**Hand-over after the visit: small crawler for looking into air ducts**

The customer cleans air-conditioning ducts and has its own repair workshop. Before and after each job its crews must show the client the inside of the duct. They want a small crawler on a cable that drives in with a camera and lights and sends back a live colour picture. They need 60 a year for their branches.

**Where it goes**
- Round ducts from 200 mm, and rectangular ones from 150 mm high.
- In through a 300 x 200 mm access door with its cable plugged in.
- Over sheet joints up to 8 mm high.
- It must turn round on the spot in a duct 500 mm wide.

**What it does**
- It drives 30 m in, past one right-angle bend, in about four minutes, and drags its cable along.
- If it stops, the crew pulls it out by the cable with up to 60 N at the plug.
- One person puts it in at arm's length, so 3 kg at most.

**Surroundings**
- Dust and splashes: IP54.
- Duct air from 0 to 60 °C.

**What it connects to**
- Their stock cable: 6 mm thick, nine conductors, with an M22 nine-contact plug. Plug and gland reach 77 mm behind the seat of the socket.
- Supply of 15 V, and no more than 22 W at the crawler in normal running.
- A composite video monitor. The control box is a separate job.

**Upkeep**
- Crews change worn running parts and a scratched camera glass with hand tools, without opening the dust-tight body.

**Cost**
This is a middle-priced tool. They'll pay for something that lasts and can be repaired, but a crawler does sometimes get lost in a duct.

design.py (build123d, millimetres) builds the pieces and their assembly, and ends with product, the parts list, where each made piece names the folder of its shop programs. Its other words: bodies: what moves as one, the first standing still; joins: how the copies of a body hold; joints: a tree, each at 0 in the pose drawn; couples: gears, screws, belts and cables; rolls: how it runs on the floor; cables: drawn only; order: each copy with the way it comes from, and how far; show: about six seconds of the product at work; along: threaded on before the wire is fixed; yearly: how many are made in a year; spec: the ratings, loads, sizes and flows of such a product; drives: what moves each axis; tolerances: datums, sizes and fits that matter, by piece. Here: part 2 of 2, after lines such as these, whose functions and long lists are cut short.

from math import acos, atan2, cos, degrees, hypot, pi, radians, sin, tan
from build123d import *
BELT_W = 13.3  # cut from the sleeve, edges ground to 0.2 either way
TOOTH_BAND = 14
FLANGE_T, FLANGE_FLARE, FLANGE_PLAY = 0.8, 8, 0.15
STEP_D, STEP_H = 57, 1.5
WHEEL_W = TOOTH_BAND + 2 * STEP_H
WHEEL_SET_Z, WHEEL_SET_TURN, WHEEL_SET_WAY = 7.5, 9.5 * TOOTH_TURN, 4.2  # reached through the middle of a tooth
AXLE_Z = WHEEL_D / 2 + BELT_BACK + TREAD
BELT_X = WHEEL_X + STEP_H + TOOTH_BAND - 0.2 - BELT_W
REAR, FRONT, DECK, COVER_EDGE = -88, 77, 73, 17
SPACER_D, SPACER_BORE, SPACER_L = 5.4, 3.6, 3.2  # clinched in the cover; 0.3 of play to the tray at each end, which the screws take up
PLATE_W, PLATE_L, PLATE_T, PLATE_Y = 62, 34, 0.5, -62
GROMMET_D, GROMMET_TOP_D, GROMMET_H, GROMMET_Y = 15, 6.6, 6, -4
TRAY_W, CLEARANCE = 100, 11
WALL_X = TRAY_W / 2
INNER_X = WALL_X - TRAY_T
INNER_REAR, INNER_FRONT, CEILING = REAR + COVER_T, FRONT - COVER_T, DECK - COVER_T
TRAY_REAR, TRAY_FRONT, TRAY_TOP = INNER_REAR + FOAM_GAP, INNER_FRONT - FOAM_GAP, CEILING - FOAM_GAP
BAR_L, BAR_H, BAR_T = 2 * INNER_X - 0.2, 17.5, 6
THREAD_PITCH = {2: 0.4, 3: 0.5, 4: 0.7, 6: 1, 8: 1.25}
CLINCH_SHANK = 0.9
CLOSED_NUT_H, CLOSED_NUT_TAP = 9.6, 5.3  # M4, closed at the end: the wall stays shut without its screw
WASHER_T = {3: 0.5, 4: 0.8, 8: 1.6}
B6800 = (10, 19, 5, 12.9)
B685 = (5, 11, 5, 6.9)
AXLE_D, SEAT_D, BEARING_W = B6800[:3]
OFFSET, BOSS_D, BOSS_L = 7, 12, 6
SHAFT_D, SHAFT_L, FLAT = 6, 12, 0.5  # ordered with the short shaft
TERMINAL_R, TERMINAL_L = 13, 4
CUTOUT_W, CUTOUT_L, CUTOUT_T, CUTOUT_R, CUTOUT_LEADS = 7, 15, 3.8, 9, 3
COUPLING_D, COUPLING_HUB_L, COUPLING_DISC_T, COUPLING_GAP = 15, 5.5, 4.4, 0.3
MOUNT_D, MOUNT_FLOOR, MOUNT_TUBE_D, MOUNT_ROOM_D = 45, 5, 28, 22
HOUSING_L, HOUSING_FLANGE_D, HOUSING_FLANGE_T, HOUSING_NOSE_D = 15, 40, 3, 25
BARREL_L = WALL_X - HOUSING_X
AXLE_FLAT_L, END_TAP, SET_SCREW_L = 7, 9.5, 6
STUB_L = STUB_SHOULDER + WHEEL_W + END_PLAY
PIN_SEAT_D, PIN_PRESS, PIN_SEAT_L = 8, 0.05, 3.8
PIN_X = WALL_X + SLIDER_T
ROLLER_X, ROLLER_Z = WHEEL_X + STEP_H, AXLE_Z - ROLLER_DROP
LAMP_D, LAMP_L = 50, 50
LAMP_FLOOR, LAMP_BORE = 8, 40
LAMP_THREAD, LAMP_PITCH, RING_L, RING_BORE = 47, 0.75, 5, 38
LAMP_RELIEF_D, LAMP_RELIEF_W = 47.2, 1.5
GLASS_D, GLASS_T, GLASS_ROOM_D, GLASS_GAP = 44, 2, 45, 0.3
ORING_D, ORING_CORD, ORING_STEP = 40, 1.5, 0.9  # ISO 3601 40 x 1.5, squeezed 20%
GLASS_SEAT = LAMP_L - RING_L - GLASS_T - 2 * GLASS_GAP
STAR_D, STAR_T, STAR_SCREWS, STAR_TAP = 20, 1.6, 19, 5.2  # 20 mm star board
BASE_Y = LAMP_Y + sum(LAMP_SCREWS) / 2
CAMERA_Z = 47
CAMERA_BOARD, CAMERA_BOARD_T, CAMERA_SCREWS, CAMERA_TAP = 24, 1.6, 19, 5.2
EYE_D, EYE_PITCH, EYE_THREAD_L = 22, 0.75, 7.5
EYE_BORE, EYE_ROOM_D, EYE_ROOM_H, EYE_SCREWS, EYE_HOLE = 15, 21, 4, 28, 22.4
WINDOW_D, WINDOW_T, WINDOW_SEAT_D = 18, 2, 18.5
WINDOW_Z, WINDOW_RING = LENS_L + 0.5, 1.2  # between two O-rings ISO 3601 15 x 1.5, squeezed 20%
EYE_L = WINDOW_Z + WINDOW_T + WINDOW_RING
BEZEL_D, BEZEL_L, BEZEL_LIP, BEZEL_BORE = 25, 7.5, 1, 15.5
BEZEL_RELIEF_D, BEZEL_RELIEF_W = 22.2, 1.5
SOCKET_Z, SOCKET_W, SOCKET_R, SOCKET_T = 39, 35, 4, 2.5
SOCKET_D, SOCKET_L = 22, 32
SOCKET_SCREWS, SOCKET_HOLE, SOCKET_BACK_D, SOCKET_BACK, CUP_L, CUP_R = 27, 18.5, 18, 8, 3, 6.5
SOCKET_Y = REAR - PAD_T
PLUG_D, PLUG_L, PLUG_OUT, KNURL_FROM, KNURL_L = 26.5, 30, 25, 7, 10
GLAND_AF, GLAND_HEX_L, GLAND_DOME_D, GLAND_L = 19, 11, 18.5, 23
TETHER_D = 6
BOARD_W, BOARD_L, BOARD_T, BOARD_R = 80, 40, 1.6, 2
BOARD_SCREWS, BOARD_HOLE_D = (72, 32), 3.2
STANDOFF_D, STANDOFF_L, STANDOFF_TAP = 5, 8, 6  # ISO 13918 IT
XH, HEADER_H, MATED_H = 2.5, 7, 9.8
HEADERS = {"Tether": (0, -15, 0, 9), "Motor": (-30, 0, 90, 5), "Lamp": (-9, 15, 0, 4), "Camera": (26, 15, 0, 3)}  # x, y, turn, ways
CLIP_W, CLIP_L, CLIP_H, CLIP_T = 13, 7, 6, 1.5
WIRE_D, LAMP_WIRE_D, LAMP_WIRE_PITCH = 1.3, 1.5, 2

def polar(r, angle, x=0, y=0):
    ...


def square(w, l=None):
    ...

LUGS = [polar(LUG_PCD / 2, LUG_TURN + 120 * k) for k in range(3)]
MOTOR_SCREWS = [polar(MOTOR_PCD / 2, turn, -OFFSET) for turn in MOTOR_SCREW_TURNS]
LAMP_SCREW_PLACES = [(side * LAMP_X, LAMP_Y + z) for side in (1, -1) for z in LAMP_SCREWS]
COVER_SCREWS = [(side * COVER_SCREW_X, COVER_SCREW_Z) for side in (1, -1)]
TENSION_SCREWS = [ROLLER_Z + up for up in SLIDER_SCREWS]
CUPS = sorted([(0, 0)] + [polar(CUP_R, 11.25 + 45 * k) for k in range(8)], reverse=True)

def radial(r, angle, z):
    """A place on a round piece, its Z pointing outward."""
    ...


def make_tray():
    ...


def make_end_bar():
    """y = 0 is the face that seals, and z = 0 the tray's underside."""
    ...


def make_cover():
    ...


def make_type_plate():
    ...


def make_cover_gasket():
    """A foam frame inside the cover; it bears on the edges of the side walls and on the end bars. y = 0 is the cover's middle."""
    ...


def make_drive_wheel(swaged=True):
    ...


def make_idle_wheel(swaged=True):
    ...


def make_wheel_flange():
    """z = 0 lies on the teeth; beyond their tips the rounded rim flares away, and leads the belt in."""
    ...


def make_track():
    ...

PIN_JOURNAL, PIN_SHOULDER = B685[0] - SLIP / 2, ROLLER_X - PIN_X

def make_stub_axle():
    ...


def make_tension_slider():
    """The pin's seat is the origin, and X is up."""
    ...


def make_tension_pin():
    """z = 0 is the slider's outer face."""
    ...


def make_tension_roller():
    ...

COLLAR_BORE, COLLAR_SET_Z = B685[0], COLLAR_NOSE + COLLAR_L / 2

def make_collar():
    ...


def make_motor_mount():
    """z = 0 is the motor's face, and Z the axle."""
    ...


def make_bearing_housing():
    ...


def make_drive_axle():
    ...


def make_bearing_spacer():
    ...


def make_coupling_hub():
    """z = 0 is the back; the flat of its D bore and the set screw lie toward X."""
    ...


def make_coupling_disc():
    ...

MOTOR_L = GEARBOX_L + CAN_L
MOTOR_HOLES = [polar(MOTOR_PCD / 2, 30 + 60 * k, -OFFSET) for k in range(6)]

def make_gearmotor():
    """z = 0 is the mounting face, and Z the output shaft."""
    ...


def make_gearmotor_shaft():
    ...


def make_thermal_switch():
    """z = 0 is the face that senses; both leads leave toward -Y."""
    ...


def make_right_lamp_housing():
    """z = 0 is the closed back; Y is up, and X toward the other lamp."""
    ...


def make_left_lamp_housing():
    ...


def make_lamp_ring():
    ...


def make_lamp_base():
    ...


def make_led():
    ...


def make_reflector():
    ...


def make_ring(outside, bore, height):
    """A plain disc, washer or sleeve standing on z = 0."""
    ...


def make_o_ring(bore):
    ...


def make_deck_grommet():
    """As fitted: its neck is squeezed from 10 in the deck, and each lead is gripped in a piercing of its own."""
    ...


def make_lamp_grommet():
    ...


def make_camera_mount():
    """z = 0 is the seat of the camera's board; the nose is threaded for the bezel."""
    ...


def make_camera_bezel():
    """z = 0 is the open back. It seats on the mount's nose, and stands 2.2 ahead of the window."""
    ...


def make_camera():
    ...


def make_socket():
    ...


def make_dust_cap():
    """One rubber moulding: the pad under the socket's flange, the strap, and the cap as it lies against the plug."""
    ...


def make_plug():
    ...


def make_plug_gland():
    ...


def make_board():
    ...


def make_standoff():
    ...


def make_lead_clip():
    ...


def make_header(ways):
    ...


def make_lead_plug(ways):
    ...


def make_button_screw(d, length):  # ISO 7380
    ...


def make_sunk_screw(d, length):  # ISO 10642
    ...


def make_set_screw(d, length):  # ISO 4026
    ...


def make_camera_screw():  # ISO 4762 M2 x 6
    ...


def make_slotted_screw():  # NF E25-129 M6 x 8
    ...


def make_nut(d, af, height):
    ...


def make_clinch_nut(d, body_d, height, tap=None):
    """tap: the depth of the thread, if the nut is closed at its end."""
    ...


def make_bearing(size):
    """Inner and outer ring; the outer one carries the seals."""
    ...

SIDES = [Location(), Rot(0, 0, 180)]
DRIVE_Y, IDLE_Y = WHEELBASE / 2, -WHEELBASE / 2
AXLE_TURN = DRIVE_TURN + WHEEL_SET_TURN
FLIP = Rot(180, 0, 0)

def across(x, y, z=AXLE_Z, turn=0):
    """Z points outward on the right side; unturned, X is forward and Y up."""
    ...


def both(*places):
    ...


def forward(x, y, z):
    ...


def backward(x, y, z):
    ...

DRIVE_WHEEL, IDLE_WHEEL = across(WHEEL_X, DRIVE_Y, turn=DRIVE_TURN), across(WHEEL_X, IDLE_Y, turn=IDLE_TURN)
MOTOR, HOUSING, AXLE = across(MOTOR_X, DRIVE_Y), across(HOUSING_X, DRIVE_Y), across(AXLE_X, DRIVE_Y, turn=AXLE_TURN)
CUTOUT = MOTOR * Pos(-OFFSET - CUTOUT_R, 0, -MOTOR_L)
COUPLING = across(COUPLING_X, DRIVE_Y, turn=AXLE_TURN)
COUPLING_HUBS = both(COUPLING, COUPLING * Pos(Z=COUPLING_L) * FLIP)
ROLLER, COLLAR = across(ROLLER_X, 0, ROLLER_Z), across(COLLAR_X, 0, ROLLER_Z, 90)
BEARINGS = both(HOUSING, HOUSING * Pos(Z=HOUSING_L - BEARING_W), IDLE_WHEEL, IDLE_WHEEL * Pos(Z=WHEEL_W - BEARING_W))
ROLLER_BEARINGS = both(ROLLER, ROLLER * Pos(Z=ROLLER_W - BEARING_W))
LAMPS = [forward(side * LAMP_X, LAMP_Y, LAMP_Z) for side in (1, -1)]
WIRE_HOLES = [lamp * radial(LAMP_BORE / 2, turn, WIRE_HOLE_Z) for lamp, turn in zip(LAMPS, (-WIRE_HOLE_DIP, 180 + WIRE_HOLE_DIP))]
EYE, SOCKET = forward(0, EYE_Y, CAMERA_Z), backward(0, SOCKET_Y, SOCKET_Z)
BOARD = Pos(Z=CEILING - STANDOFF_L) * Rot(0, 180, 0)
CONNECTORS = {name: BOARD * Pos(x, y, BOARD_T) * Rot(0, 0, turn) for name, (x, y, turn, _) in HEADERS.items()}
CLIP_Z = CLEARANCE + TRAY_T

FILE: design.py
if __name__ == "__main__":
    drive_wheel, idle_wheel, flange, track = make_drive_wheel(), make_idle_wheel(), make_wheel_flange(), make_track()
    mount, housing, axle, motor, shaft = make_motor_mount(), make_bearing_housing(), make_drive_axle(), make_gearmotor(), make_gearmotor_shaft()
    stub, pin, roller, collar = make_stub_axle(), make_tension_pin(), make_tension_roller(), make_collar()
    (inner, outer), (small_inner, small_outer) = make_bearing(B6800), make_bearing(B685)
    m3x6, m3x8, m3x10, m3x12 = (make_button_screw(3, length) for length in (6, 8, 10, 12))
    m4_set, m3_set, clinch = make_set_screw(4, SET_SCREW_L), make_set_screw(3, 5), make_clinch_nut(3, 6.3, 1.5)
    assembly = Compound(children=[
        Location() * make_tray(),  # Tray-1
        *[Pos(0, y, CLEARANCE) * side * make_end_bar() for y, side in zip((TRAY_REAR, TRAY_FRONT), SIDES)],  # End bar
        Location() * make_cover(),  # Cover-1
        Pos(0, PLATE_Y, DECK) * make_type_plate(),  # Type plate-1
        Pos(Y=(REAR + FRONT) / 2) * make_cover_gasket(),  # Cover gasket-1
        *[way(x, y, z) * make_ring(SPACER_D, SPACER_BORE, SPACER_L) for way, y in ((forward, REAR), (backward, FRONT)) for x, z in COVER_SCREWS],  # Cover standoff
        *[forward(x, INNER_REAR, SOCKET_Z + z) * clinch for x, z in square(SOCKET_SCREWS)],  # Clinch nut
        *[way(x, y, z) * make_ring(7, 3.2, WASHER_T[3]) for way, y in ((backward, REAR), (forward, FRONT)) for x, z in COVER_SCREWS],  # Cover washer
        *[way(x, y, z) * Pos(Z=WASHER_T[3]) * m3x10 for way, y in ((backward, REAR), (forward, FRONT)) for x, z in COVER_SCREWS],  # Cover screw, thread lock
        *[place * drive_wheel for place in both(DRIVE_WHEEL)],  # Drive wheel
        *[place * idle_wheel for place in both(IDLE_WHEEL)],  # Idle wheel
        *[place * seat * flange for place in both(DRIVE_WHEEL, IDLE_WHEEL) for seat in (Pos(Z=STEP_H) * FLIP, Pos(Z=STEP_H + TOOTH_BAND))],  # Wheel flange
        *[place * track for place in both(across(BELT_X, 0))],  # Track belt
        *[place * Pos(Z=WHEEL_W) * make_sunk_screw(6, 12) for place in both(DRIVE_WHEEL)],  # Drive wheel screw, thread lock
        *[place * radial(AXLE_D / 2 - FLAT + SET_SCREW_L, WHEEL_SET_TURN, WHEEL_SET_Z) * m4_set for place in both(DRIVE_WHEEL)],  # Wheel set screw, thread lock
        *[place * motor for place in both(MOTOR)],  # Gearmotor
        *[place * Rot(0, 0, AXLE_TURN) * shaft for place in both(MOTOR)],  # Gearmotor shaft
        *[place * make_thermal_switch() for place in both(CUTOUT)],  # Thermal switch
        *[place * mount for place in both(MOTOR)],  # Motor mount
        *[place * Pos(x, y, MOUNT_FLOOR) * m3x8 for place in both(MOTOR) for x, y in MOTOR_SCREWS],  # Motor screw, thread lock
        *[place * housing for place in both(HOUSING)],  # Bearing housing
        *[place * Pos(x, y, BARREL_L + HOUSING_FLANGE_T) * m3x12 for place in both(HOUSING) for x, y in LUGS],  # Housing screw, thread lock
        *[place * axle for place in both(AXLE)],  # Drive axle
        *[place * make_coupling_hub() for place in COUPLING_HUBS],  # Coupling hub
        *[place * Pos(Z=COUPLING_HUB_L + COUPLING_GAP) * make_coupling_disc() for place in both(COUPLING)],  # Coupling disc
        *[place * radial(COUPLING_D / 2, 0, COUPLING_HUB_L / 2) * m3_set for place in COUPLING_HUBS],  # Axle set screw, thread lock
        *[place * Pos(Z=BEARING_W) * make_bearing_spacer() for place in both(HOUSING)],  # Bearing spacer
        *[place * inner for place in BEARINGS],  # Bearing inner ring
        *[place * outer for place in BEARINGS],  # Bearing outer ring
        *[place * stub for place in both(across(WALL_X, IDLE_Y))],  # Stub axle
        *[place * FLIP * make_ring(16, 8.4, WASHER_T[8]) for place in both(across(INNER_X, IDLE_Y))],  # Stub axle washer
        *[place * FLIP * make_nut(8, 13, 4) for place in both(across(INNER_X - WASHER_T[8], IDLE_Y))],  # Stub axle nut, thread lock
        *[place * make_slotted_screw() for place in both(across(WALL_X + STUB_L, IDLE_Y, turn=60))],  # Idle wheel screw, thread lock
        *[place * make_tension_slider() for place in both(across(WALL_X, 0, ROLLER_Z, 90))],  # Tension slider
        *[place * pin for place in both(across(PIN_X, 0, ROLLER_Z))],  # Tension pin
        *[place * FLIP * make_clinch_nut(4, 7.9, CLOSED_NUT_H, CLOSED_NUT_TAP) for place in both(*[across(INNER_X, 0, z) for z in TENSION_SCREWS])],  # Tension nut
        *[place * make_ring(9, 4.3, WASHER_T[4]) for place in both(*[across(PIN_X, 0, z) for z in TENSION_SCREWS])],  # Tension washer
        *[place * make_button_screw(4, 10) for place in both(*[across(PIN_X + WASHER_T[4], 0, z) for z in TENSION_SCREWS])],  # Tension screw, thread lock
        *[place * roller for place in both(ROLLER)],  # Tension roller
        *[place * small_inner for place in ROLLER_BEARINGS],  # Roller bearing inner ring
        *[place * small_outer for place in ROLLER_BEARINGS],  # Roller bearing outer ring
        *[place * collar for place in both(COLLAR)],  # Collar
        *[place * radial(PIN_JOURNAL / 2 + 5, 0, COLLAR_SET_Z) * m3_set for place in both(COLLAR)],  # Collar set screw, thread lock
        Pos(0, BASE_Y, DECK) * make_lamp_base(),  # Lamp base-1
        LAMPS[0] * make_right_lamp_housing(),  # Right lamp housing-1
        LAMPS[1] * make_left_lamp_housing(),  # Left lamp housing-1
        *[Pos(x, y, CEILING) * FLIP * m3x10 for x, y in LAMP_SCREW_PLACES],  # Lamp screw, thread lock
        *[lamp * Pos(Z=LAMP_FLOOR) * make_led() for lamp in LAMPS],  # Lamp LED
        *[lamp * Pos(0, side * STAR_SCREWS / 2, LAMP_FLOOR + STAR_T) * m3x6 for lamp in LAMPS for side in (1, -1)],  # LED screw
        *[lamp * Pos(Z=LAMP_FLOOR + STAR_T) * make_reflector() for lamp in LAMPS],  # Reflector
        *[lamp * Pos(Z=GLASS_SEAT + GLASS_GAP + GLASS_T / 2 + side * (GLASS_T + GLASS_GAP + ORING_STEP) / 2) * make_o_ring(ORING_D) for lamp in LAMPS for side in (-1, 1)],  # O-ring
        *[lamp * Pos(Z=GLASS_SEAT + GLASS_GAP) * make_ring(GLASS_D, 0, GLASS_T) for lamp in LAMPS],  # Lamp glass
        *[lamp * Pos(Z=LAMP_L - RING_L) * make_lamp_ring() for lamp in LAMPS],  # Lamp ring
        *[hole * make_lamp_grommet() for hole in WIRE_HOLES],  # Lamp grommet
        Pos(0, GROMMET_Y, DECK) * make_deck_grommet(),  # Deck grommet-1
        EYE * make_camera_mount(),  # Camera mount-1
        EYE * Pos(Z=WINDOW_Z) * make_ring(WINDOW_D, 0, WINDOW_T),  # Camera window-1
        *[EYE * Pos(Z=z) * make_o_ring(EYE_BORE) for z in (WINDOW_Z - WINDOW_RING / 2, EYE_L - WINDOW_RING / 2)],  # Window O-ring
        EYE * Pos(Z=EYE_L + BEZEL_LIP - BEZEL_L) * make_camera_bezel(),  # Camera bezel-1
        EYE * make_camera(),  # Camera-1
        *[EYE * Pos(x, y, -CAMERA_BOARD_T) * FLIP * make_camera_screw() for x, y in square(CAMERA_SCREWS)],  # Camera screw, thread lock
        *[forward(side * EYE_SCREWS / 2, FRONT, CAMERA_Z) * m3x8 for side in (1, -1)],  # Camera mount screw, thread lock
        SOCKET * make_socket(),  # Tether socket-1
        SOCKET * make_dust_cap(),  # Dust cap-1
        *[SOCKET * Pos(x, y, SOCKET_T) * make_sunk_screw(3, 8) for x, y in square(SOCKET_SCREWS)],  # Socket screw, thread lock
        SOCKET * Pos(Z=PLUG_OUT) * make_plug(),  # Tether plug-1
        SOCKET * Pos(Z=PLUG_OUT + PLUG_L - 1) * make_plug_gland(),  # Tether plug gland-1
        *[BOARD * Pos(x, y, -STANDOFF_L) * make_standoff() for x, y in square(*BOARD_SCREWS)],  # Standoff
        BOARD * make_board(),  # Distribution board-1
        *[BOARD * Pos(x, y, BOARD_T) * m3x6 for x, y in square(*BOARD_SCREWS)],  # Board screw, thread lock
        CONNECTORS["Tether"] * make_header(9),  # Tether header-1
        CONNECTORS["Motor"] * make_header(5),  # Motor header-1
        CONNECTORS["Lamp"] * make_header(4),  # Lamp header-1
        CONNECTORS["Camera"] * make_header(3),  # Camera header-1
        CONNECTORS["Tether"] * make_lead_plug(9),  # Tether lead plug-1
        CONNECTORS["Motor"] * make_lead_plug(5),  # Motor lead plug-1
        CONNECTORS["Lamp"] * make_lead_plug(4),  # Lamp lead plug-1
        CONNECTORS["Camera"] * make_lead_plug(3),  # Camera lead plug-1
        Pos(Z=CLIP_Z) * make_lead_clip(),  # Lead clip-1
    ])


# ---- Wiring

X, Y, Z = Vector(1, 0, 0), Vector(0, 1, 0), Vector(0, 0, 1)
OVER_MOTORS = CEILING - 7
TURN_R = 5
FOLD_X, FOLD_R = 32, 6  # the motors' leads, 200 long beyond their clip, fold between the motors; they let the cover lie on its back beside the tray


def wire(d, colour, *points):
    return {"d": d, "finish": colour, "through": [["frame", list(Vector(at)), list(Vector(way).normalized())] for at, way in points]}


def spot(place, x, y, z):
    return (place * Pos(x, y, z)).position


def contact(header, pin):
    """Where a wire enters the plug on that header."""
    return spot(CONNECTORS[header], XH * (pin - (HEADERS[header][3] + 1) / 2), -0.5, MATED_H)


def into_plug(end, way):
    """A lead comes down beside the board and turns, along way, up into its plug."""
    return [(end - way * 2 * TURN_R, -Z), (end - (way + Z) * TURN_R, way), (end, Z)]


def tether_lead(pin, colour):
    cup, end = spot(SOCKET, *CUPS[pin - 1], -SOCKET_BACK - CUP_L), contact("Tether", pin)
    return wire(WIRE_D, colour, (cup, Y), ((0.8 * end.X, cup.Y + 8, cup.Z + 9), Z), ((end.X, cup.Y + 18, OVER_MOTORS), Y), ((end.X, end.Y - 22, OVER_MOTORS), Y), *into_plug(end, Y))


def motor_tab(side, pin):
    return spot(SIDES[side] * MOTOR, -OFFSET - 1.5, TERMINAL_R * (3 - 2 * pin), -MOTOR_L - TERMINAL_L / 2)


def cutout_end(side, pin):
    return spot(SIDES[side] * CUTOUT, CUTOUT_LEADS * (1.5 - pin), -CUTOUT_L / 2, -CUTOUT_T / 2)


def cutout_lead(side):
    return wire(WIRE_D, "black silicone", (cutout_end(side, 1), -Z), (motor_tab(side, 2), (1 - 2 * side) * Y))


def motor_lead(side, pin, colour):
    """Lead 1 leaves the motor's upper tab and passes over the thermal switch; lead 2 leaves the switch, which is in series with the lower tab."""
    hand = 1 - 2 * side
    end, lane, low = contact("Motor", 3 + hand * pin), hand * 1.5 * (pin - 0.5), CLIP_Z + CLIP_H / 2
    inward = -hand * Y
    if pin == 1:
        start = motor_tab(side, 1)
        down = [(start, inward), (start + inward * 17 - Z * 9, inward - Z * 1.5)]
    else:
        start = cutout_end(side, 2)
        down = [(start, -Z), (start + inward * 8 - Z * 9, inward - Z * 0.3)]
    if side:
        down += [((24, -14 - lane, low), -X), ((-12, -14 - lane, low), -X), ((-19 - lane, -7, low), Y)]
    folds = [((way * x, lane, low + FOLD_R * level), heading) for k, way in ((0, 1), (2, -1))
             for x, level, heading in ((FOLD_X, k, way * X), (FOLD_X + FOLD_R, k + 1, Z), (FOLD_X, k + 2, -way * X))]
    return wire(WIRE_D, colour, *down, ((-12, lane, low), X), *folds, ((end.X - 10, end.Y, low + 4 * FOLD_R), X), (end, Z))


def camera_lead(pin, colour):
    start, end = spot(EYE, 2 * (pin - 2), CAMERA_BOARD / 2, -CAMERA_BOARD_T - 1.5), contact("Camera", pin)
    top = start + Vector(0, -7, 7)
    return wire(WIRE_D, colour, (start, Z), (top, -Y), ((end.X, end.Y + 20, OVER_MOTORS - 1), -Y), *into_plug(end, -Y))


def lamp_lead(side, pin):
    hand, apart = 1 - 2 * side, LAMP_WIRE_PITCH * (pin - 1.5)
    start, rise = contact("Lamp", 2 * side + pin), Vector(hand * LAMP_WIRE_PITCH / 2, GROMMET_Y - apart, DECK)
    behind = CEILING - STANDOFF_L + 2
    round_board = [(at, -way) for at, way in into_plug(start, -Y)[::-1]] + [((start.X, start.Y + 2 * TURN_R, behind - 4), Z), ((start.X, start.Y + TURN_R - 1, behind + 2), -Y)]
    towards = (rise + Z * (behind - DECK) + Vector(0.4 * TURN_R, TURN_R, 0), (-0.4, -1, 0))
    outer, inner = (spot(WIRE_HOLES[side], -apart, 0, z) for z in ((LAMP_D - LAMP_BORE) / 2, 0))
    arch = (rise.X, (rise.Y + outer.Y) / 2 - 2.7, outer.Z - 4.2 + 0.6 * apart)
    x, y = polar(STAR_D / 2 - 1, 60 - 60 * pin)
    pad = spot(LAMPS[side], hand * x, y, LAMP_FLOOR + STAR_T + LAMP_WIRE_D / 2)
    return wire(LAMP_WIRE_D, "white silicone", *round_board, towards, (rise - Z * 2.5, Z), (rise + Z * GROMMET_H, Z), (arch, (0, 1, 0.6)),
                (outer, inner - outer), (inner, inner - outer), (pad, pad - inner))


def tether():
    nose, floor = SOCKET_Y - PLUG_OUT - PLUG_L + 1 - GLAND_L, TETHER_D / 2
    return wire(TETHER_D, "black rubber", ((0, nose + GLAND_L, SOCKET_Z), -Y), ((0, nose, SOCKET_Z), -Y), ((0, -208, 28), (0, -1, -0.3)),
                ((0, -257, 14), (-0.05, -1, -0.3)), ((-4, -293, 5), (-0.05, -1, -0.15)), ((-1, -339, floor), (0.25, -1, 0)), ((14, -378, floor), (0.3, -1, 0)), ((22, -415, floor), (0.2, -1, 0)))


# ---- Product


def copies(name, *numbers):
    return [f"{name}-{n}" for n in numbers]


def on_side(name, side, each=1):
    return copies(name, *range(side * each + 1, (side + 1) * each + 1))


def locked(name):
    return name + ", thread lock"


def put(names, way=None, travel=30):
    return {"put": names, **({"from": list(way), "travel": travel} if way is not None else {})}


def bearing(number, kind="Bearing"):
    return copies(f"{kind} inner ring", number) + copies(f"{kind} outer ring", number)


def made(folder, material, finish, **more):
    return {"folder": folder, "material": material, "finish": finish, **more}


def unit(name, material, finish, grams, **more):
    return {"bought": name, "material": material, "finish": finish, "grams": grams, **more}


def thread(male, d, start, end, pitch=None):
    return {"male": male, "d": d, "pitch": pitch or THREAD_PITCH[d], "from": list(start), "to": list(end)}


def track_side(side):
    """Bodies, joins, joints, couples and steps of one track: 0 is the right one."""
    name, hand = ("right", "left")[side], 1 - 2 * side
    out, one = X * hand, lambda piece: f"{piece}-{side + 1}"
    flanges, first, small = on_side("Wheel flange", side, 4), 4 * side + 1, 2 * side + 1
    hubs, hub_screws, set_way = on_side("Coupling hub", side, 2), on_side(locked("Axle set screw"), side, 2), Vector(0, hand * cos(radians(AXLE_TURN)), sin(radians(AXLE_TURN)))
    bodies = {
        f"{name} drive": [*map(one, ("Drive wheel", "Drive axle", "Bearing spacer", "Coupling disc", "Gearmotor shaft", locked("Drive wheel screw"), locked("Wheel set screw"))),
                          *hubs, *hub_screws, *flanges[:2], *copies("Bearing inner ring", first, first + 1)],
        f"{name} idler": [one("Idle wheel"), *flanges[2:], *copies("Bearing outer ring", first + 2, first + 3)],
        f"{name} roller": [one("Tension roller"), *copies("Roller bearing outer ring", small, small + 1)]}
    joins = [[one(wheel), flange, "stake"] for wheel, flange in zip(["Drive wheel"] * 2 + ["Idle wheel"] * 2, flanges)]
    joins += [[f"Bearing outer ring-{first + k}", one(seat), "press"] for k, seat in enumerate(["Bearing housing"] + ["Idle wheel"] * 2, 1)]
    joins += [[one("Tension pin"), one("Tension slider"), "press"]]
    joins += [[one("Thermal switch"), one("Gearmotor"), "glue"]]  # heat-conducting epoxy for 150 C
    joins += [[ring, one("Tension roller"), "press"] for ring in copies("Roller bearing outer ring", small, small + 1)]
    joints = [{"name": f"{name} {what}", "type": "hinge", "on": "frame", "moves": f"{name} {what}", "at": [hand * (BELT_X + BELT_W / 2), hand * y, z], "axis": [-1, 0, 0]}
              for what, y, z in (("drive", DRIVE_Y, AXLE_Z), ("idler", IDLE_Y, AXLE_Z), ("roller", 0, ROLLER_Z))]
    couples = [{"follows": f"{name} idler", "drive": f"{name} drive", "between": [one("Idle wheel"), one("Drive wheel")], "belt": one("Track belt")},
               {"follows": f"{name} roller", "drive": f"{name} drive", "between": [one("Tension roller"), one("Drive wheel")], "belt": one("Track belt"), "crossed": True}]
    studs = [put(on_side("Tension nut", side, 2), -out, 10), put([one("Stub axle")], out, 20), put([one("Stub axle washer")], -out, 15), put([one(locked("Stub axle nut"))], -out, 15)]
    drive = [
        {"group": f"{name} motor", "steps": [put([one("Gearmotor"), one("Gearmotor shaft")]), put([one("Thermal switch")], -out, 10),
                                             put([one("Motor mount")], out), put(on_side(locked("Motor screw"), side, 4), out),
                                             put(hubs[:1], out), put(hub_screws[:1], set_way, 15), put([one("Coupling disc")], out)]},
        {"put": [f"@{name} motor"], "path": [[0, -3 * hand, 0], [0, 0, 70]]},  # its terminals pass beside the stub axle's nut
        {"group": f"{name} axle", "steps": [put([one("Bearing housing")]), put(bearing(first + 1), out, 10), put([one("Bearing spacer")], -out, 15), put(bearing(first), -out, 10),
                                            put([one("Drive axle")], -out, 30), put(hubs[1:], -out, 10), put(hub_screws[1:], set_way, 10)]},
        put([f"@{name} axle"], out), put(on_side(locked("Housing screw"), side, 3), out, 20)]  # the axle is turned until its tongue drops into the disc
    running = [
        {"group": f"{name} drive wheel", "steps": [put([one("Drive wheel")]), put(flanges[:1], -out, 10), put(flanges[1:2], out, 10)]},
        put([f"@{name} drive wheel"], out), put([one(locked("Drive wheel screw"))], out, 20), put([one(locked("Wheel set screw"))], set_way, 40),
        {"group": f"{name} idle wheel", "steps": [put([one("Idle wheel")]), put(flanges[2:3], -out, 10), put(flanges[3:], out, 10), put(bearing(first + 2), -out, 10), put(bearing(first + 3), out, 10)]},
        put([f"@{name} idle wheel"], out), put([one(locked("Idle wheel screw"))], out, 20),
        {"put": [one("Track belt")], "in_place": "wound"},  # an endless belt, slipped over the flanges with the 61 mm of slack that it has without its roller
        {"group": f"{name} roller", "steps": [put([one("Tension roller")]), put(bearing(small, "Roller bearing"), -out, 10), put(bearing(small + 1, "Roller bearing"), out, 10)]},
        {"group": f"{name} tensioner", "steps": [put([one("Tension slider")]), put([one("Tension pin")], out, 10), put([f"@{name} roller"], out),
                                                 put([one("Collar")], out, 15), put([one(locked("Collar set screw"))], Z, 10)]},
        put([f"@{name} tensioner"], Z, 70),  # lowered onto the slack belt and held down with 50 N while its screws are tightened to 2 N m
        put(on_side("Tension washer", side, 2), out), put(on_side(locked("Tension screw"), side, 2), out)]
    return {"bodies": bodies, "joins": joins, "joints": joints, "couples": couples, "studs": studs, "drive": drive, "running": running}


def lamp_steps(side):
    name, one = ("Right", "Left")[side], lambda piece: [f"{piece}-{side + 1}"]
    rings, outward = on_side("O-ring", side, 2), spot(WIRE_HOLES[side], 0, 0, 1) - WIRE_HOLES[side].position
    return [{"group": f"{name} lamp", "steps": [
        put([f"{name} lamp housing-1"]), put(one("Lamp grommet"), outward, 8), put(one("Lamp LED"), Y, 50), put(on_side("LED screw", side, 2), Y, 50), put(one("Reflector"), Y, 50),
        put(rings[:1], Y, 15), put(one("Lamp glass"), Y, 15), put(rings[1:], Y, 15), put(one("Lamp ring"), Y, 15)]}]


RIGHT, LEFT = track_side(0), track_side(1)
HEADER_COPIES, PLUG_COPIES = ([f"{name} {kind}-1" for name in HEADERS] for kind in ("header", "lead plug"))
ALU, STAINLESS = "aluminium 6061-T6", "stainless steel 303"
GEARMOTOR = "brushed DC gear motor 37 mm, 12 V 7 W, 100:1, 50 rpm 0.4 N m, class F winding and grease for -20 to 85 C, with 1 nF suppression capacitor"
TETHER_PLUG = "circular cable plug M22, 9 contacts 3 A, IP67, with gland"

product = {
    "name": "Tethered duct inspection crawler",
    "yearly": 60,
    "pieces": {
        "Tray": made("tray", "aluminium 5052-H32", "#16294d paint"),
        "End bar": made("end_bar", ALU, "#16294d paint", threads=[thread(False, 3, (x, 0, z - CLEARANCE), (x, BAR_T, z - CLEARANCE)) for x, z in COVER_SCREWS]),
        "Cover": made("cover", "steel DC01", "#e0a010 paint"),
        "Cover gasket": made("cover_gasket", "foam", "black foam"),  # self-adhesive closed-cell EPDM, faced with a slip film that rides up the lead-ins
        "Type plate": made("type_plate", "PET", "#6c6878 plastic"),
        "Drive wheel": made("drive_wheel", ALU, "aluminium", set=True),
        "Idle wheel": made("idle_wheel", ALU, "aluminium", set=True),
        "Wheel flange": made("wheel_flange", "galvanised steel DX51D", "zinc steel"),
        "Motor mount": made("motor_mount", ALU, "aluminium"),
        "Bearing housing": made("bearing_housing", ALU, "aluminium"),
        "Drive axle": made("drive_axle", STAINLESS, "stainless steel"),
        "Bearing spacer": made("bearing_spacer", STAINLESS, "stainless steel"),
        "Stub axle": made("stub_axle", STAINLESS, "stainless steel"),
        "Tension slider": made("tension_slider", "aluminium 5052-H32", "aluminium"),
        "Tension pin": made("tension_pin", "stainless steel 420", "stainless steel"),
        "Tension roller": made("tension_roller", STAINLESS, "stainless steel"),
        "Collar": made("collar", "brass C360", "brass"),
        "Lamp base": made("lamp_base", "aluminium 5052-H32", "#e0a010 paint"),
        "Right lamp housing": made("right_lamp_housing", ALU, "aluminium", threads=[thread(False, LAMP_THREAD, (0, 0, LAMP_L), (0, 0, LAMP_L - RING_L + LAMP_RELIEF_W), LAMP_PITCH)]),

        "Left lamp housing": made("left_lamp_housing", ALU, "aluminium", threads=[thread(False, LAMP_THREAD, (0, 0, LAMP_L), (0, 0, LAMP_L - RING_L + LAMP_RELIEF_W), LAMP_PITCH)]),
        "Lamp ring": made("lamp_ring", ALU, "aluminium", threads=[thread(True, LAMP_THREAD, (0, 0, RING_L), (0, 0, 0), LAMP_PITCH)]),
        "Camera mount": made("camera_mount", ALU, "aluminium", threads=[thread(True, EYE_D, (0, 0, EYE_L), (0, 0, EYE_L - EYE_THREAD_L), EYE_PITCH)]),
        "Camera bezel": made("camera_bezel", ALU, "aluminium", threads=[thread(False, EYE_D, (0, 0, 0), (0, 0, BEZEL_L - BEZEL_LIP - BEZEL_RELIEF_W), EYE_PITCH)]),
        "Distribution board": made("board", "FR4", "green plastic"),
        "Track belt": unit("timing belt HTD 480-3M, 3 mm pitch, 160 teeth, 13.3 wide, with 3 mm rubber backing 70 Shore A, half-round grooves 1.5 deep across it every 12 mm", "rubber CR", "black rubber", 38.5),
        "Gearmotor": unit(GEARMOTOR, "steel", "zinc steel", 171, threads=[thread(False, 3, (x, y, 0), (x, y, -4)) for x, y in MOTOR_HOLES]),
        "Gearmotor shaft": unit(GEARMOTOR, "steel", "steel", 4),
        "Thermal switch": unit("bimetal thermal switch KSD9700, opens at 95 C, resets itself, 24 V 3 A", "PBT-GF30", "white plastic", 1),
        "Bearing inner ring": {"bought": "BEARING 6800"},
        "Bearing outer ring": {"bought": "BEARING 6800", "finish": "blackened steel"},
        "Roller bearing inner ring": {"bought": "BEARING 685"},
        "Roller bearing outer ring": {"bought": "BEARING 685"},
        "Coupling hub": unit("Oldham coupling hub 15 mm, 6 mm D bore, 1.6 N m", "aluminium", "aluminium", 2.5,
                             threads=[thread(False, 3, (COUPLING_D / 2, 0, COUPLING_HUB_L / 2), (SHAFT_D / 2 - FLAT, 0, COUPLING_HUB_L / 2))]),
        "Coupling disc": unit("Oldham coupling disc 15 mm, 1.6 N m", "acetal (POM)", "black plastic", 0.8),
        "Lamp LED": unit("white power LED 3 W, 3.3 V 700 mA, on 20 mm aluminium star", "aluminium", "white plastic", 2),
        "Reflector": unit("LED reflector 35 mm, 40 degrees, with adhesive foot", "PC", "chrome", 3),
        "Lamp glass": unit("toughened glass disc 44 x 2", "glass", "clear", 7.5),
        "O-ring": {"bought": "ORING 40x1.5"},
        "Camera window": unit("hardened glass disc 18 x 2", "glass", "clear", 1.3),
        "Window O-ring": {"bought": "ORING 15x1.5"},
        "Lamp grommet": unit("sealing insert 5.6 x 5 for two 1.5 mm leads", "silicone", "black rubber", 0.1),
        "Deck grommet": unit("domed blind grommet for a 9 mm hole, pierced for four leads", "rubber EPDM", "black rubber", 1),
        # A reversing camera's module: with the belts on the point of slipping, 12 W warm the body to 80 C in air of 60 C.
        "Camera": unit("colour board camera 24 x 24, 1/4 inch, 5 V 0.4 W, -30 to 85 C, composite video, M12 lens 2.8 mm", "FR4", "black plastic", 9),
        "Tether socket": unit("flange socket M22, 9 contacts 3 A, IP67", "PA6-GF30", "black plastic", 22, threads=[thread(True, SOCKET_D, (0, 0, SOCKET_L), (0, 0, PLUG_OUT - 2), 1)]),
        "Dust cap": unit("socket gasket with strap and dust cap", "rubber EPDM", "#2a2d31 rubber", 4),
        "Tether plug": unit(TETHER_PLUG, "aluminium", "aluminium", 28, threads=[thread(False, SOCKET_D, (0, 0, 0), (0, 0, SOCKET_L - PLUG_OUT), 1)]),
        "Tether plug gland": unit(TETHER_PLUG, "PA6", "black plastic", 8),
        **{f"{name} header": unit(f"JST B{ways}B-XH-A header, 3 A", "PA6", "white plastic", ways / 10) for name, (*_, ways) in HEADERS.items()},
        **{f"{name} lead plug": unit(f"JST XHP-{ways} keyed plug, 3 A", "PA6", "white plastic", ways / 10) for name, (*_, ways) in HEADERS.items()},
        "Lead clip": unit("self-adhesive cable clip 13 x 13", "PA6", "white plastic", 0.5),
        "Clinch nut": {"bought": "CLINCH M3"},
        "Tension nut": unit("closed-end self-clinching nut M4, 9.6 high", "steel", "zinc steel", 3,
                            threads=[thread(False, 4, (0, 0, -CLINCH_SHANK), (0, 0, CLOSED_NUT_TAP - CLINCH_SHANK))]),
        "Cover standoff": unit("unthreaded self-clinching standoff, 3.6 bore x 3.2", "steel", "zinc steel", 0.4),
        "Standoff": unit("tapped weld stud ISO 13918 IT M3x8", "steel", "steel", 1, threads=[thread(False, 3, (0, 0, STANDOFF_L), (0, 0, STANDOFF_L - STANDOFF_TAP))]),
        # Thread lock also seals the threads that pass through the tray, the end bars, the cover and the lamps' walls.
        locked("Cover screw"): {"bought": "ISO7380 M3x10", "finish": "blackened steel"},
        "Cover washer": {"bought": "ISO7089 M3"},
        locked("Camera mount screw"): {"bought": "ISO7380 M3x8", "finish": "blackened steel"},
        locked("Board screw"): {"bought": "ISO7380 M3x6"},
        locked("Motor screw"): {"bought": "ISO7380 M3x8"},
        locked("Housing screw"): {"bought": "ISO7380 M3x12"},
        locked("Lamp screw"): {"bought": "ISO7380 M3x10"},
        "LED screw": {"bought": "ISO7380 M3x6"},
        locked("Camera screw"): {"bought": "ISO4762 M2x6"},
        locked("Socket screw"): {"bought": "ISO10642 M3x8", "finish": "blackened steel"},
        locked("Drive wheel screw"): {"bought": "ISO10642 M6x12", "material": "steel", "finish": "brass"},
        locked("Idle wheel screw"): unit("NF E25-129 M6x8 slotted mushroom head screw, A2", "stainless steel 304", "stainless steel", 4.5, threads=[thread(True, 6, (0, 0, 0), (0, 0, -8))]),
        locked("Wheel set screw"): {"bought": "ISO4026 M4x6"},
        locked("Axle set screw"): {"bought": "ISO4026 M3x5"},
        locked("Collar set screw"): {"bought": "ISO4026 M3x5"},
        "Stub axle washer": {"bought": "ISO7089 M8"},
        locked("Stub axle nut"): {"bought": "ISO4035 M8"},
        "Tension washer": {"bought": "ISO7089 M4"},
        locked("Tension screw"): {"bought": "ISO7380 M4x10"},
    },
    "bodies": {"frame": ["Tray-1"], **RIGHT["bodies"], **LEFT["bodies"]},
    "joins": [
        *RIGHT["joins"], *LEFT["joins"],
        *[[bar, "Tray-1", "weld"] for bar in copies("End bar", 1, 2)],  # TIG, tight along the floor and both walls, and dressed flush at the gasket
        *[[standoff, "Cover-1", "weld"] for standoff in copies("Standoff", 1, 2, 3, 4)],  # capacitor discharge, which leaves no mark on the deck
        *[[nut, "Tray-1", "press"] for nut in copies("Tension nut", 1, 2, 3, 4)],
        *[[nut, "Cover-1", "press"] for nut in copies("Clinch nut", 1, 2, 3, 4) + copies("Cover standoff", 1, 2, 3, 4)],  # clinched; the standoffs' sunk heads aren't drawn
        ["Lead clip-1", "Tray-1", "glue"],
        *[[piece, "Cover-1", "glue"] for piece in ("Type plate-1", "Cover gasket-1")],
        *[[f"Reflector-{n}", f"Lamp LED-{n}", "glue"] for n in (1, 2)],
        ["Lamp grommet-1", "Right lamp housing-1", "press"], ["Lamp grommet-2", "Left lamp housing-1", "press"],
        ["Deck grommet-1", "Cover-1", "snap"],
        *[[piece, "Cover-1", "glue"] for piece in ("Camera mount-1", "Lamp base-1")],  # screwed down on a bed of sealant, which shuts their holes in the cover
        ["Camera-1", "Camera mount-1", "glue"],  # sealant under the board's rim, which keeps the body shut while the glass is out
        *[[header, "Distribution board-1", "solder"] for header in HEADER_COPIES],  # by through-hole pins, which aren't drawn
        *[[plug, header, "press"] for plug, header in zip(PLUG_COPIES, HEADER_COPIES)],  # held by their contacts and a friction catch
    ],
    "joints": RIGHT["joints"] + LEFT["joints"],
    "couples": RIGHT["couples"] + LEFT["couples"],
    "drives": [{"joint": f"{name} drive", "by": [f"Gearmotor-{n}", f"Gearmotor shaft-{n}"], "rated": 0.4, "peak": 1.2, "speed": 300, "brake": False} for n, name in ((1, "right"), (2, "left"))],
    "rolls": {"along": [0, 1, 0], "wheels": [["right drive", "Drive wheel-1"], ["right idler", "Idle wheel-1"], ["left drive", "Drive wheel-2"], ["left idler", "Idle wheel-2"]]},
    # The control box (mains supply, fuse, stop button, two reversing PWM bridges, dimmer, monitor) is a cabinet of its own; its stop button cuts every rail.
    # Left motor: 20 kHz PWM from 15 V, 12 V behind the tether's 3 ohms, 0.6 A rated, limited to 1.6 A; left bridge, tether and socket contacts 1 and 2, board J1, PTC F2, J2, two leads, thermal switch.
    # Right motor: the same from the right bridge, contacts 3 and 4, board J1, PTC F3, J2, two leads, thermal switch. A damper of 47 ohms and 22 nF holds each line's peaks to 17 V.
    # A jammed track trips its PTC, which resets when the stick is let go; a lasting overload opens the switch at 95 C. Both keep the winding under its 155 C.
    # 15 V rail, 0.5 A: contacts 5 and 6 (ground), board J1, fuse F1 and diode D1; it feeds U1 and U2.
    # Lamps: 660 mA at most from constant-current driver U1, the two in series on J3, four leads through the deck grommet; dimmed over contact 7, and by thermistor R4 when the body is hot.
    # Camera: 5 V, 80 mA from isolated converter U2 on J4, three leads; video returns over contacts 9 and 8 (screen), which carry no supply current.
    "cables": [
        tether(),  # 30 m long, with nine conductors; only its end is drawn
        *[tether_lead(pin, f"{colour} plastic") for pin, colour in enumerate(("blue", "brown", "orange", "white", "red", "black", "green", "grey", "yellow"), 1)],
        *[motor_lead(side, pin, f"{colour} plastic") for side in (0, 1) for pin, colour in ((1, "red"), (2, "black"))],
        *[cutout_lead(side) for side in (0, 1)],
        *[camera_lead(pin, f"{colour} plastic") for pin, colour in enumerate(("red", "black", "yellow"), 1)],
        *[lamp_lead(side, pin) for side in (0, 1) for pin in (1, 2)],
    ],
    "order": [
        put(["Tray-1"]), put(["End bar-1"], -Y, 20), put(["End bar-2"], Y, 20),
        *RIGHT["studs"], *LEFT["studs"], put(["Lead clip-1"], Z, 60), *RIGHT["drive"], *LEFT["drive"], *RIGHT["running"], *LEFT["running"],
        *lamp_steps(0), *lamp_steps(1),
        {"group": "camera", "steps": [put(["Camera mount-1"]), put(["Camera-1"], -Y, 25), put(copies(locked("Camera screw"), 1, 2, 3, 4), -Y, 10)]},
        {"group": "board", "steps": [put(["Distribution board-1"]), put(HEADER_COPIES, -Z, 10)]},
        {"group": "cover", "steps": [
            put(["Cover-1"]), put(copies("Standoff", 1, 2, 3, 4), -Z, 60), put(copies("Clinch nut", 1, 2, 3, 4), Y, 10),
            put(copies("Cover standoff", 1, 2), -Y, 10), put(copies("Cover standoff", 3, 4), Y, 10), put(["Cover gasket-1"], -Z, 60),
            put(["Deck grommet-1"], Z, 10), put(["Lamp base-1"], Z, 10), put(["@Right lamp", "@Left lamp"], Z), put(copies(locked("Lamp screw"), 1, 2, 3, 4), -Z, 20),
            put(["@camera"], -Y, 20), put(copies(locked("Camera mount screw"), 1, 2), Y, 15),
            put(["Window O-ring-1"], Y, 10), put(["Camera window-1"], Y, 10), put(["Window O-ring-2"], Y, 10), put(["Camera bezel-1"], Y, 10),
            put(["Dust cap-1"], -Y, 10), put(["Tether socket-1"], -Y, 50), put(copies(locked("Socket screw"), 1, 2, 3, 4), -Y, 15),
            put(["@board"], -Z, 60), put(copies(locked("Board screw"), 1, 2, 3, 4), -Z, 60),
            put(PLUG_COPIES, -Z, 50)]},  # the cover lies on its back beside the tray; only the motors' plug joins the two
        put(["@cover"], Z, 70), put(copies("Cover washer", 1, 2), -Y, 15), put(copies("Cover washer", 3, 4), Y, 15),
        put(copies(locked("Cover screw"), 1, 2), -Y, 15), put(copies(locked("Cover screw"), 3, 4), Y, 15), put(["Type plate-1"], Z, 10),
        put(["Tether plug-1", "Tether plug gland-1"], -Y, 20),
    ],
    "show": [{"light": True, "seconds": 0.5}, {"move": {"roll": 300}, "seconds": 2.5}, {"move": {"roll": 300}, "seconds": 0.5}, {"move": {"roll": 0}, "seconds": 2.5}],
    # The flange's bore centres it on the wheel's step, so its rim stands 1.5 or more over the teeth all round.
    # Its press seat alone holds the tension pin, and stays tight in a warm slider.
    "tolerances": {"Wheel flange": {"features": [{"at": [(STEP_D + FLANGE_PLAY) / 2, 0, FLANGE_T / 2], "size": [-FLANGE_PLAY, FLANGE_PLAY]}]},
                   "Tension pin": {"features": [{"at": [(PIN_SEAT_D + PIN_PRESS) / 2, 0, -PIN_SEAT_L / 2], "size": "h7"}]}},
    "spec": {"grams": 2200, "volts": 15, "watts": 22, "ip": 54, "celsius": [0, 60], "ambient": 60,
             "loads": [{"on": "Tether plug-1", "newtons": 60, "way": [0, -1, 0]}]},
}
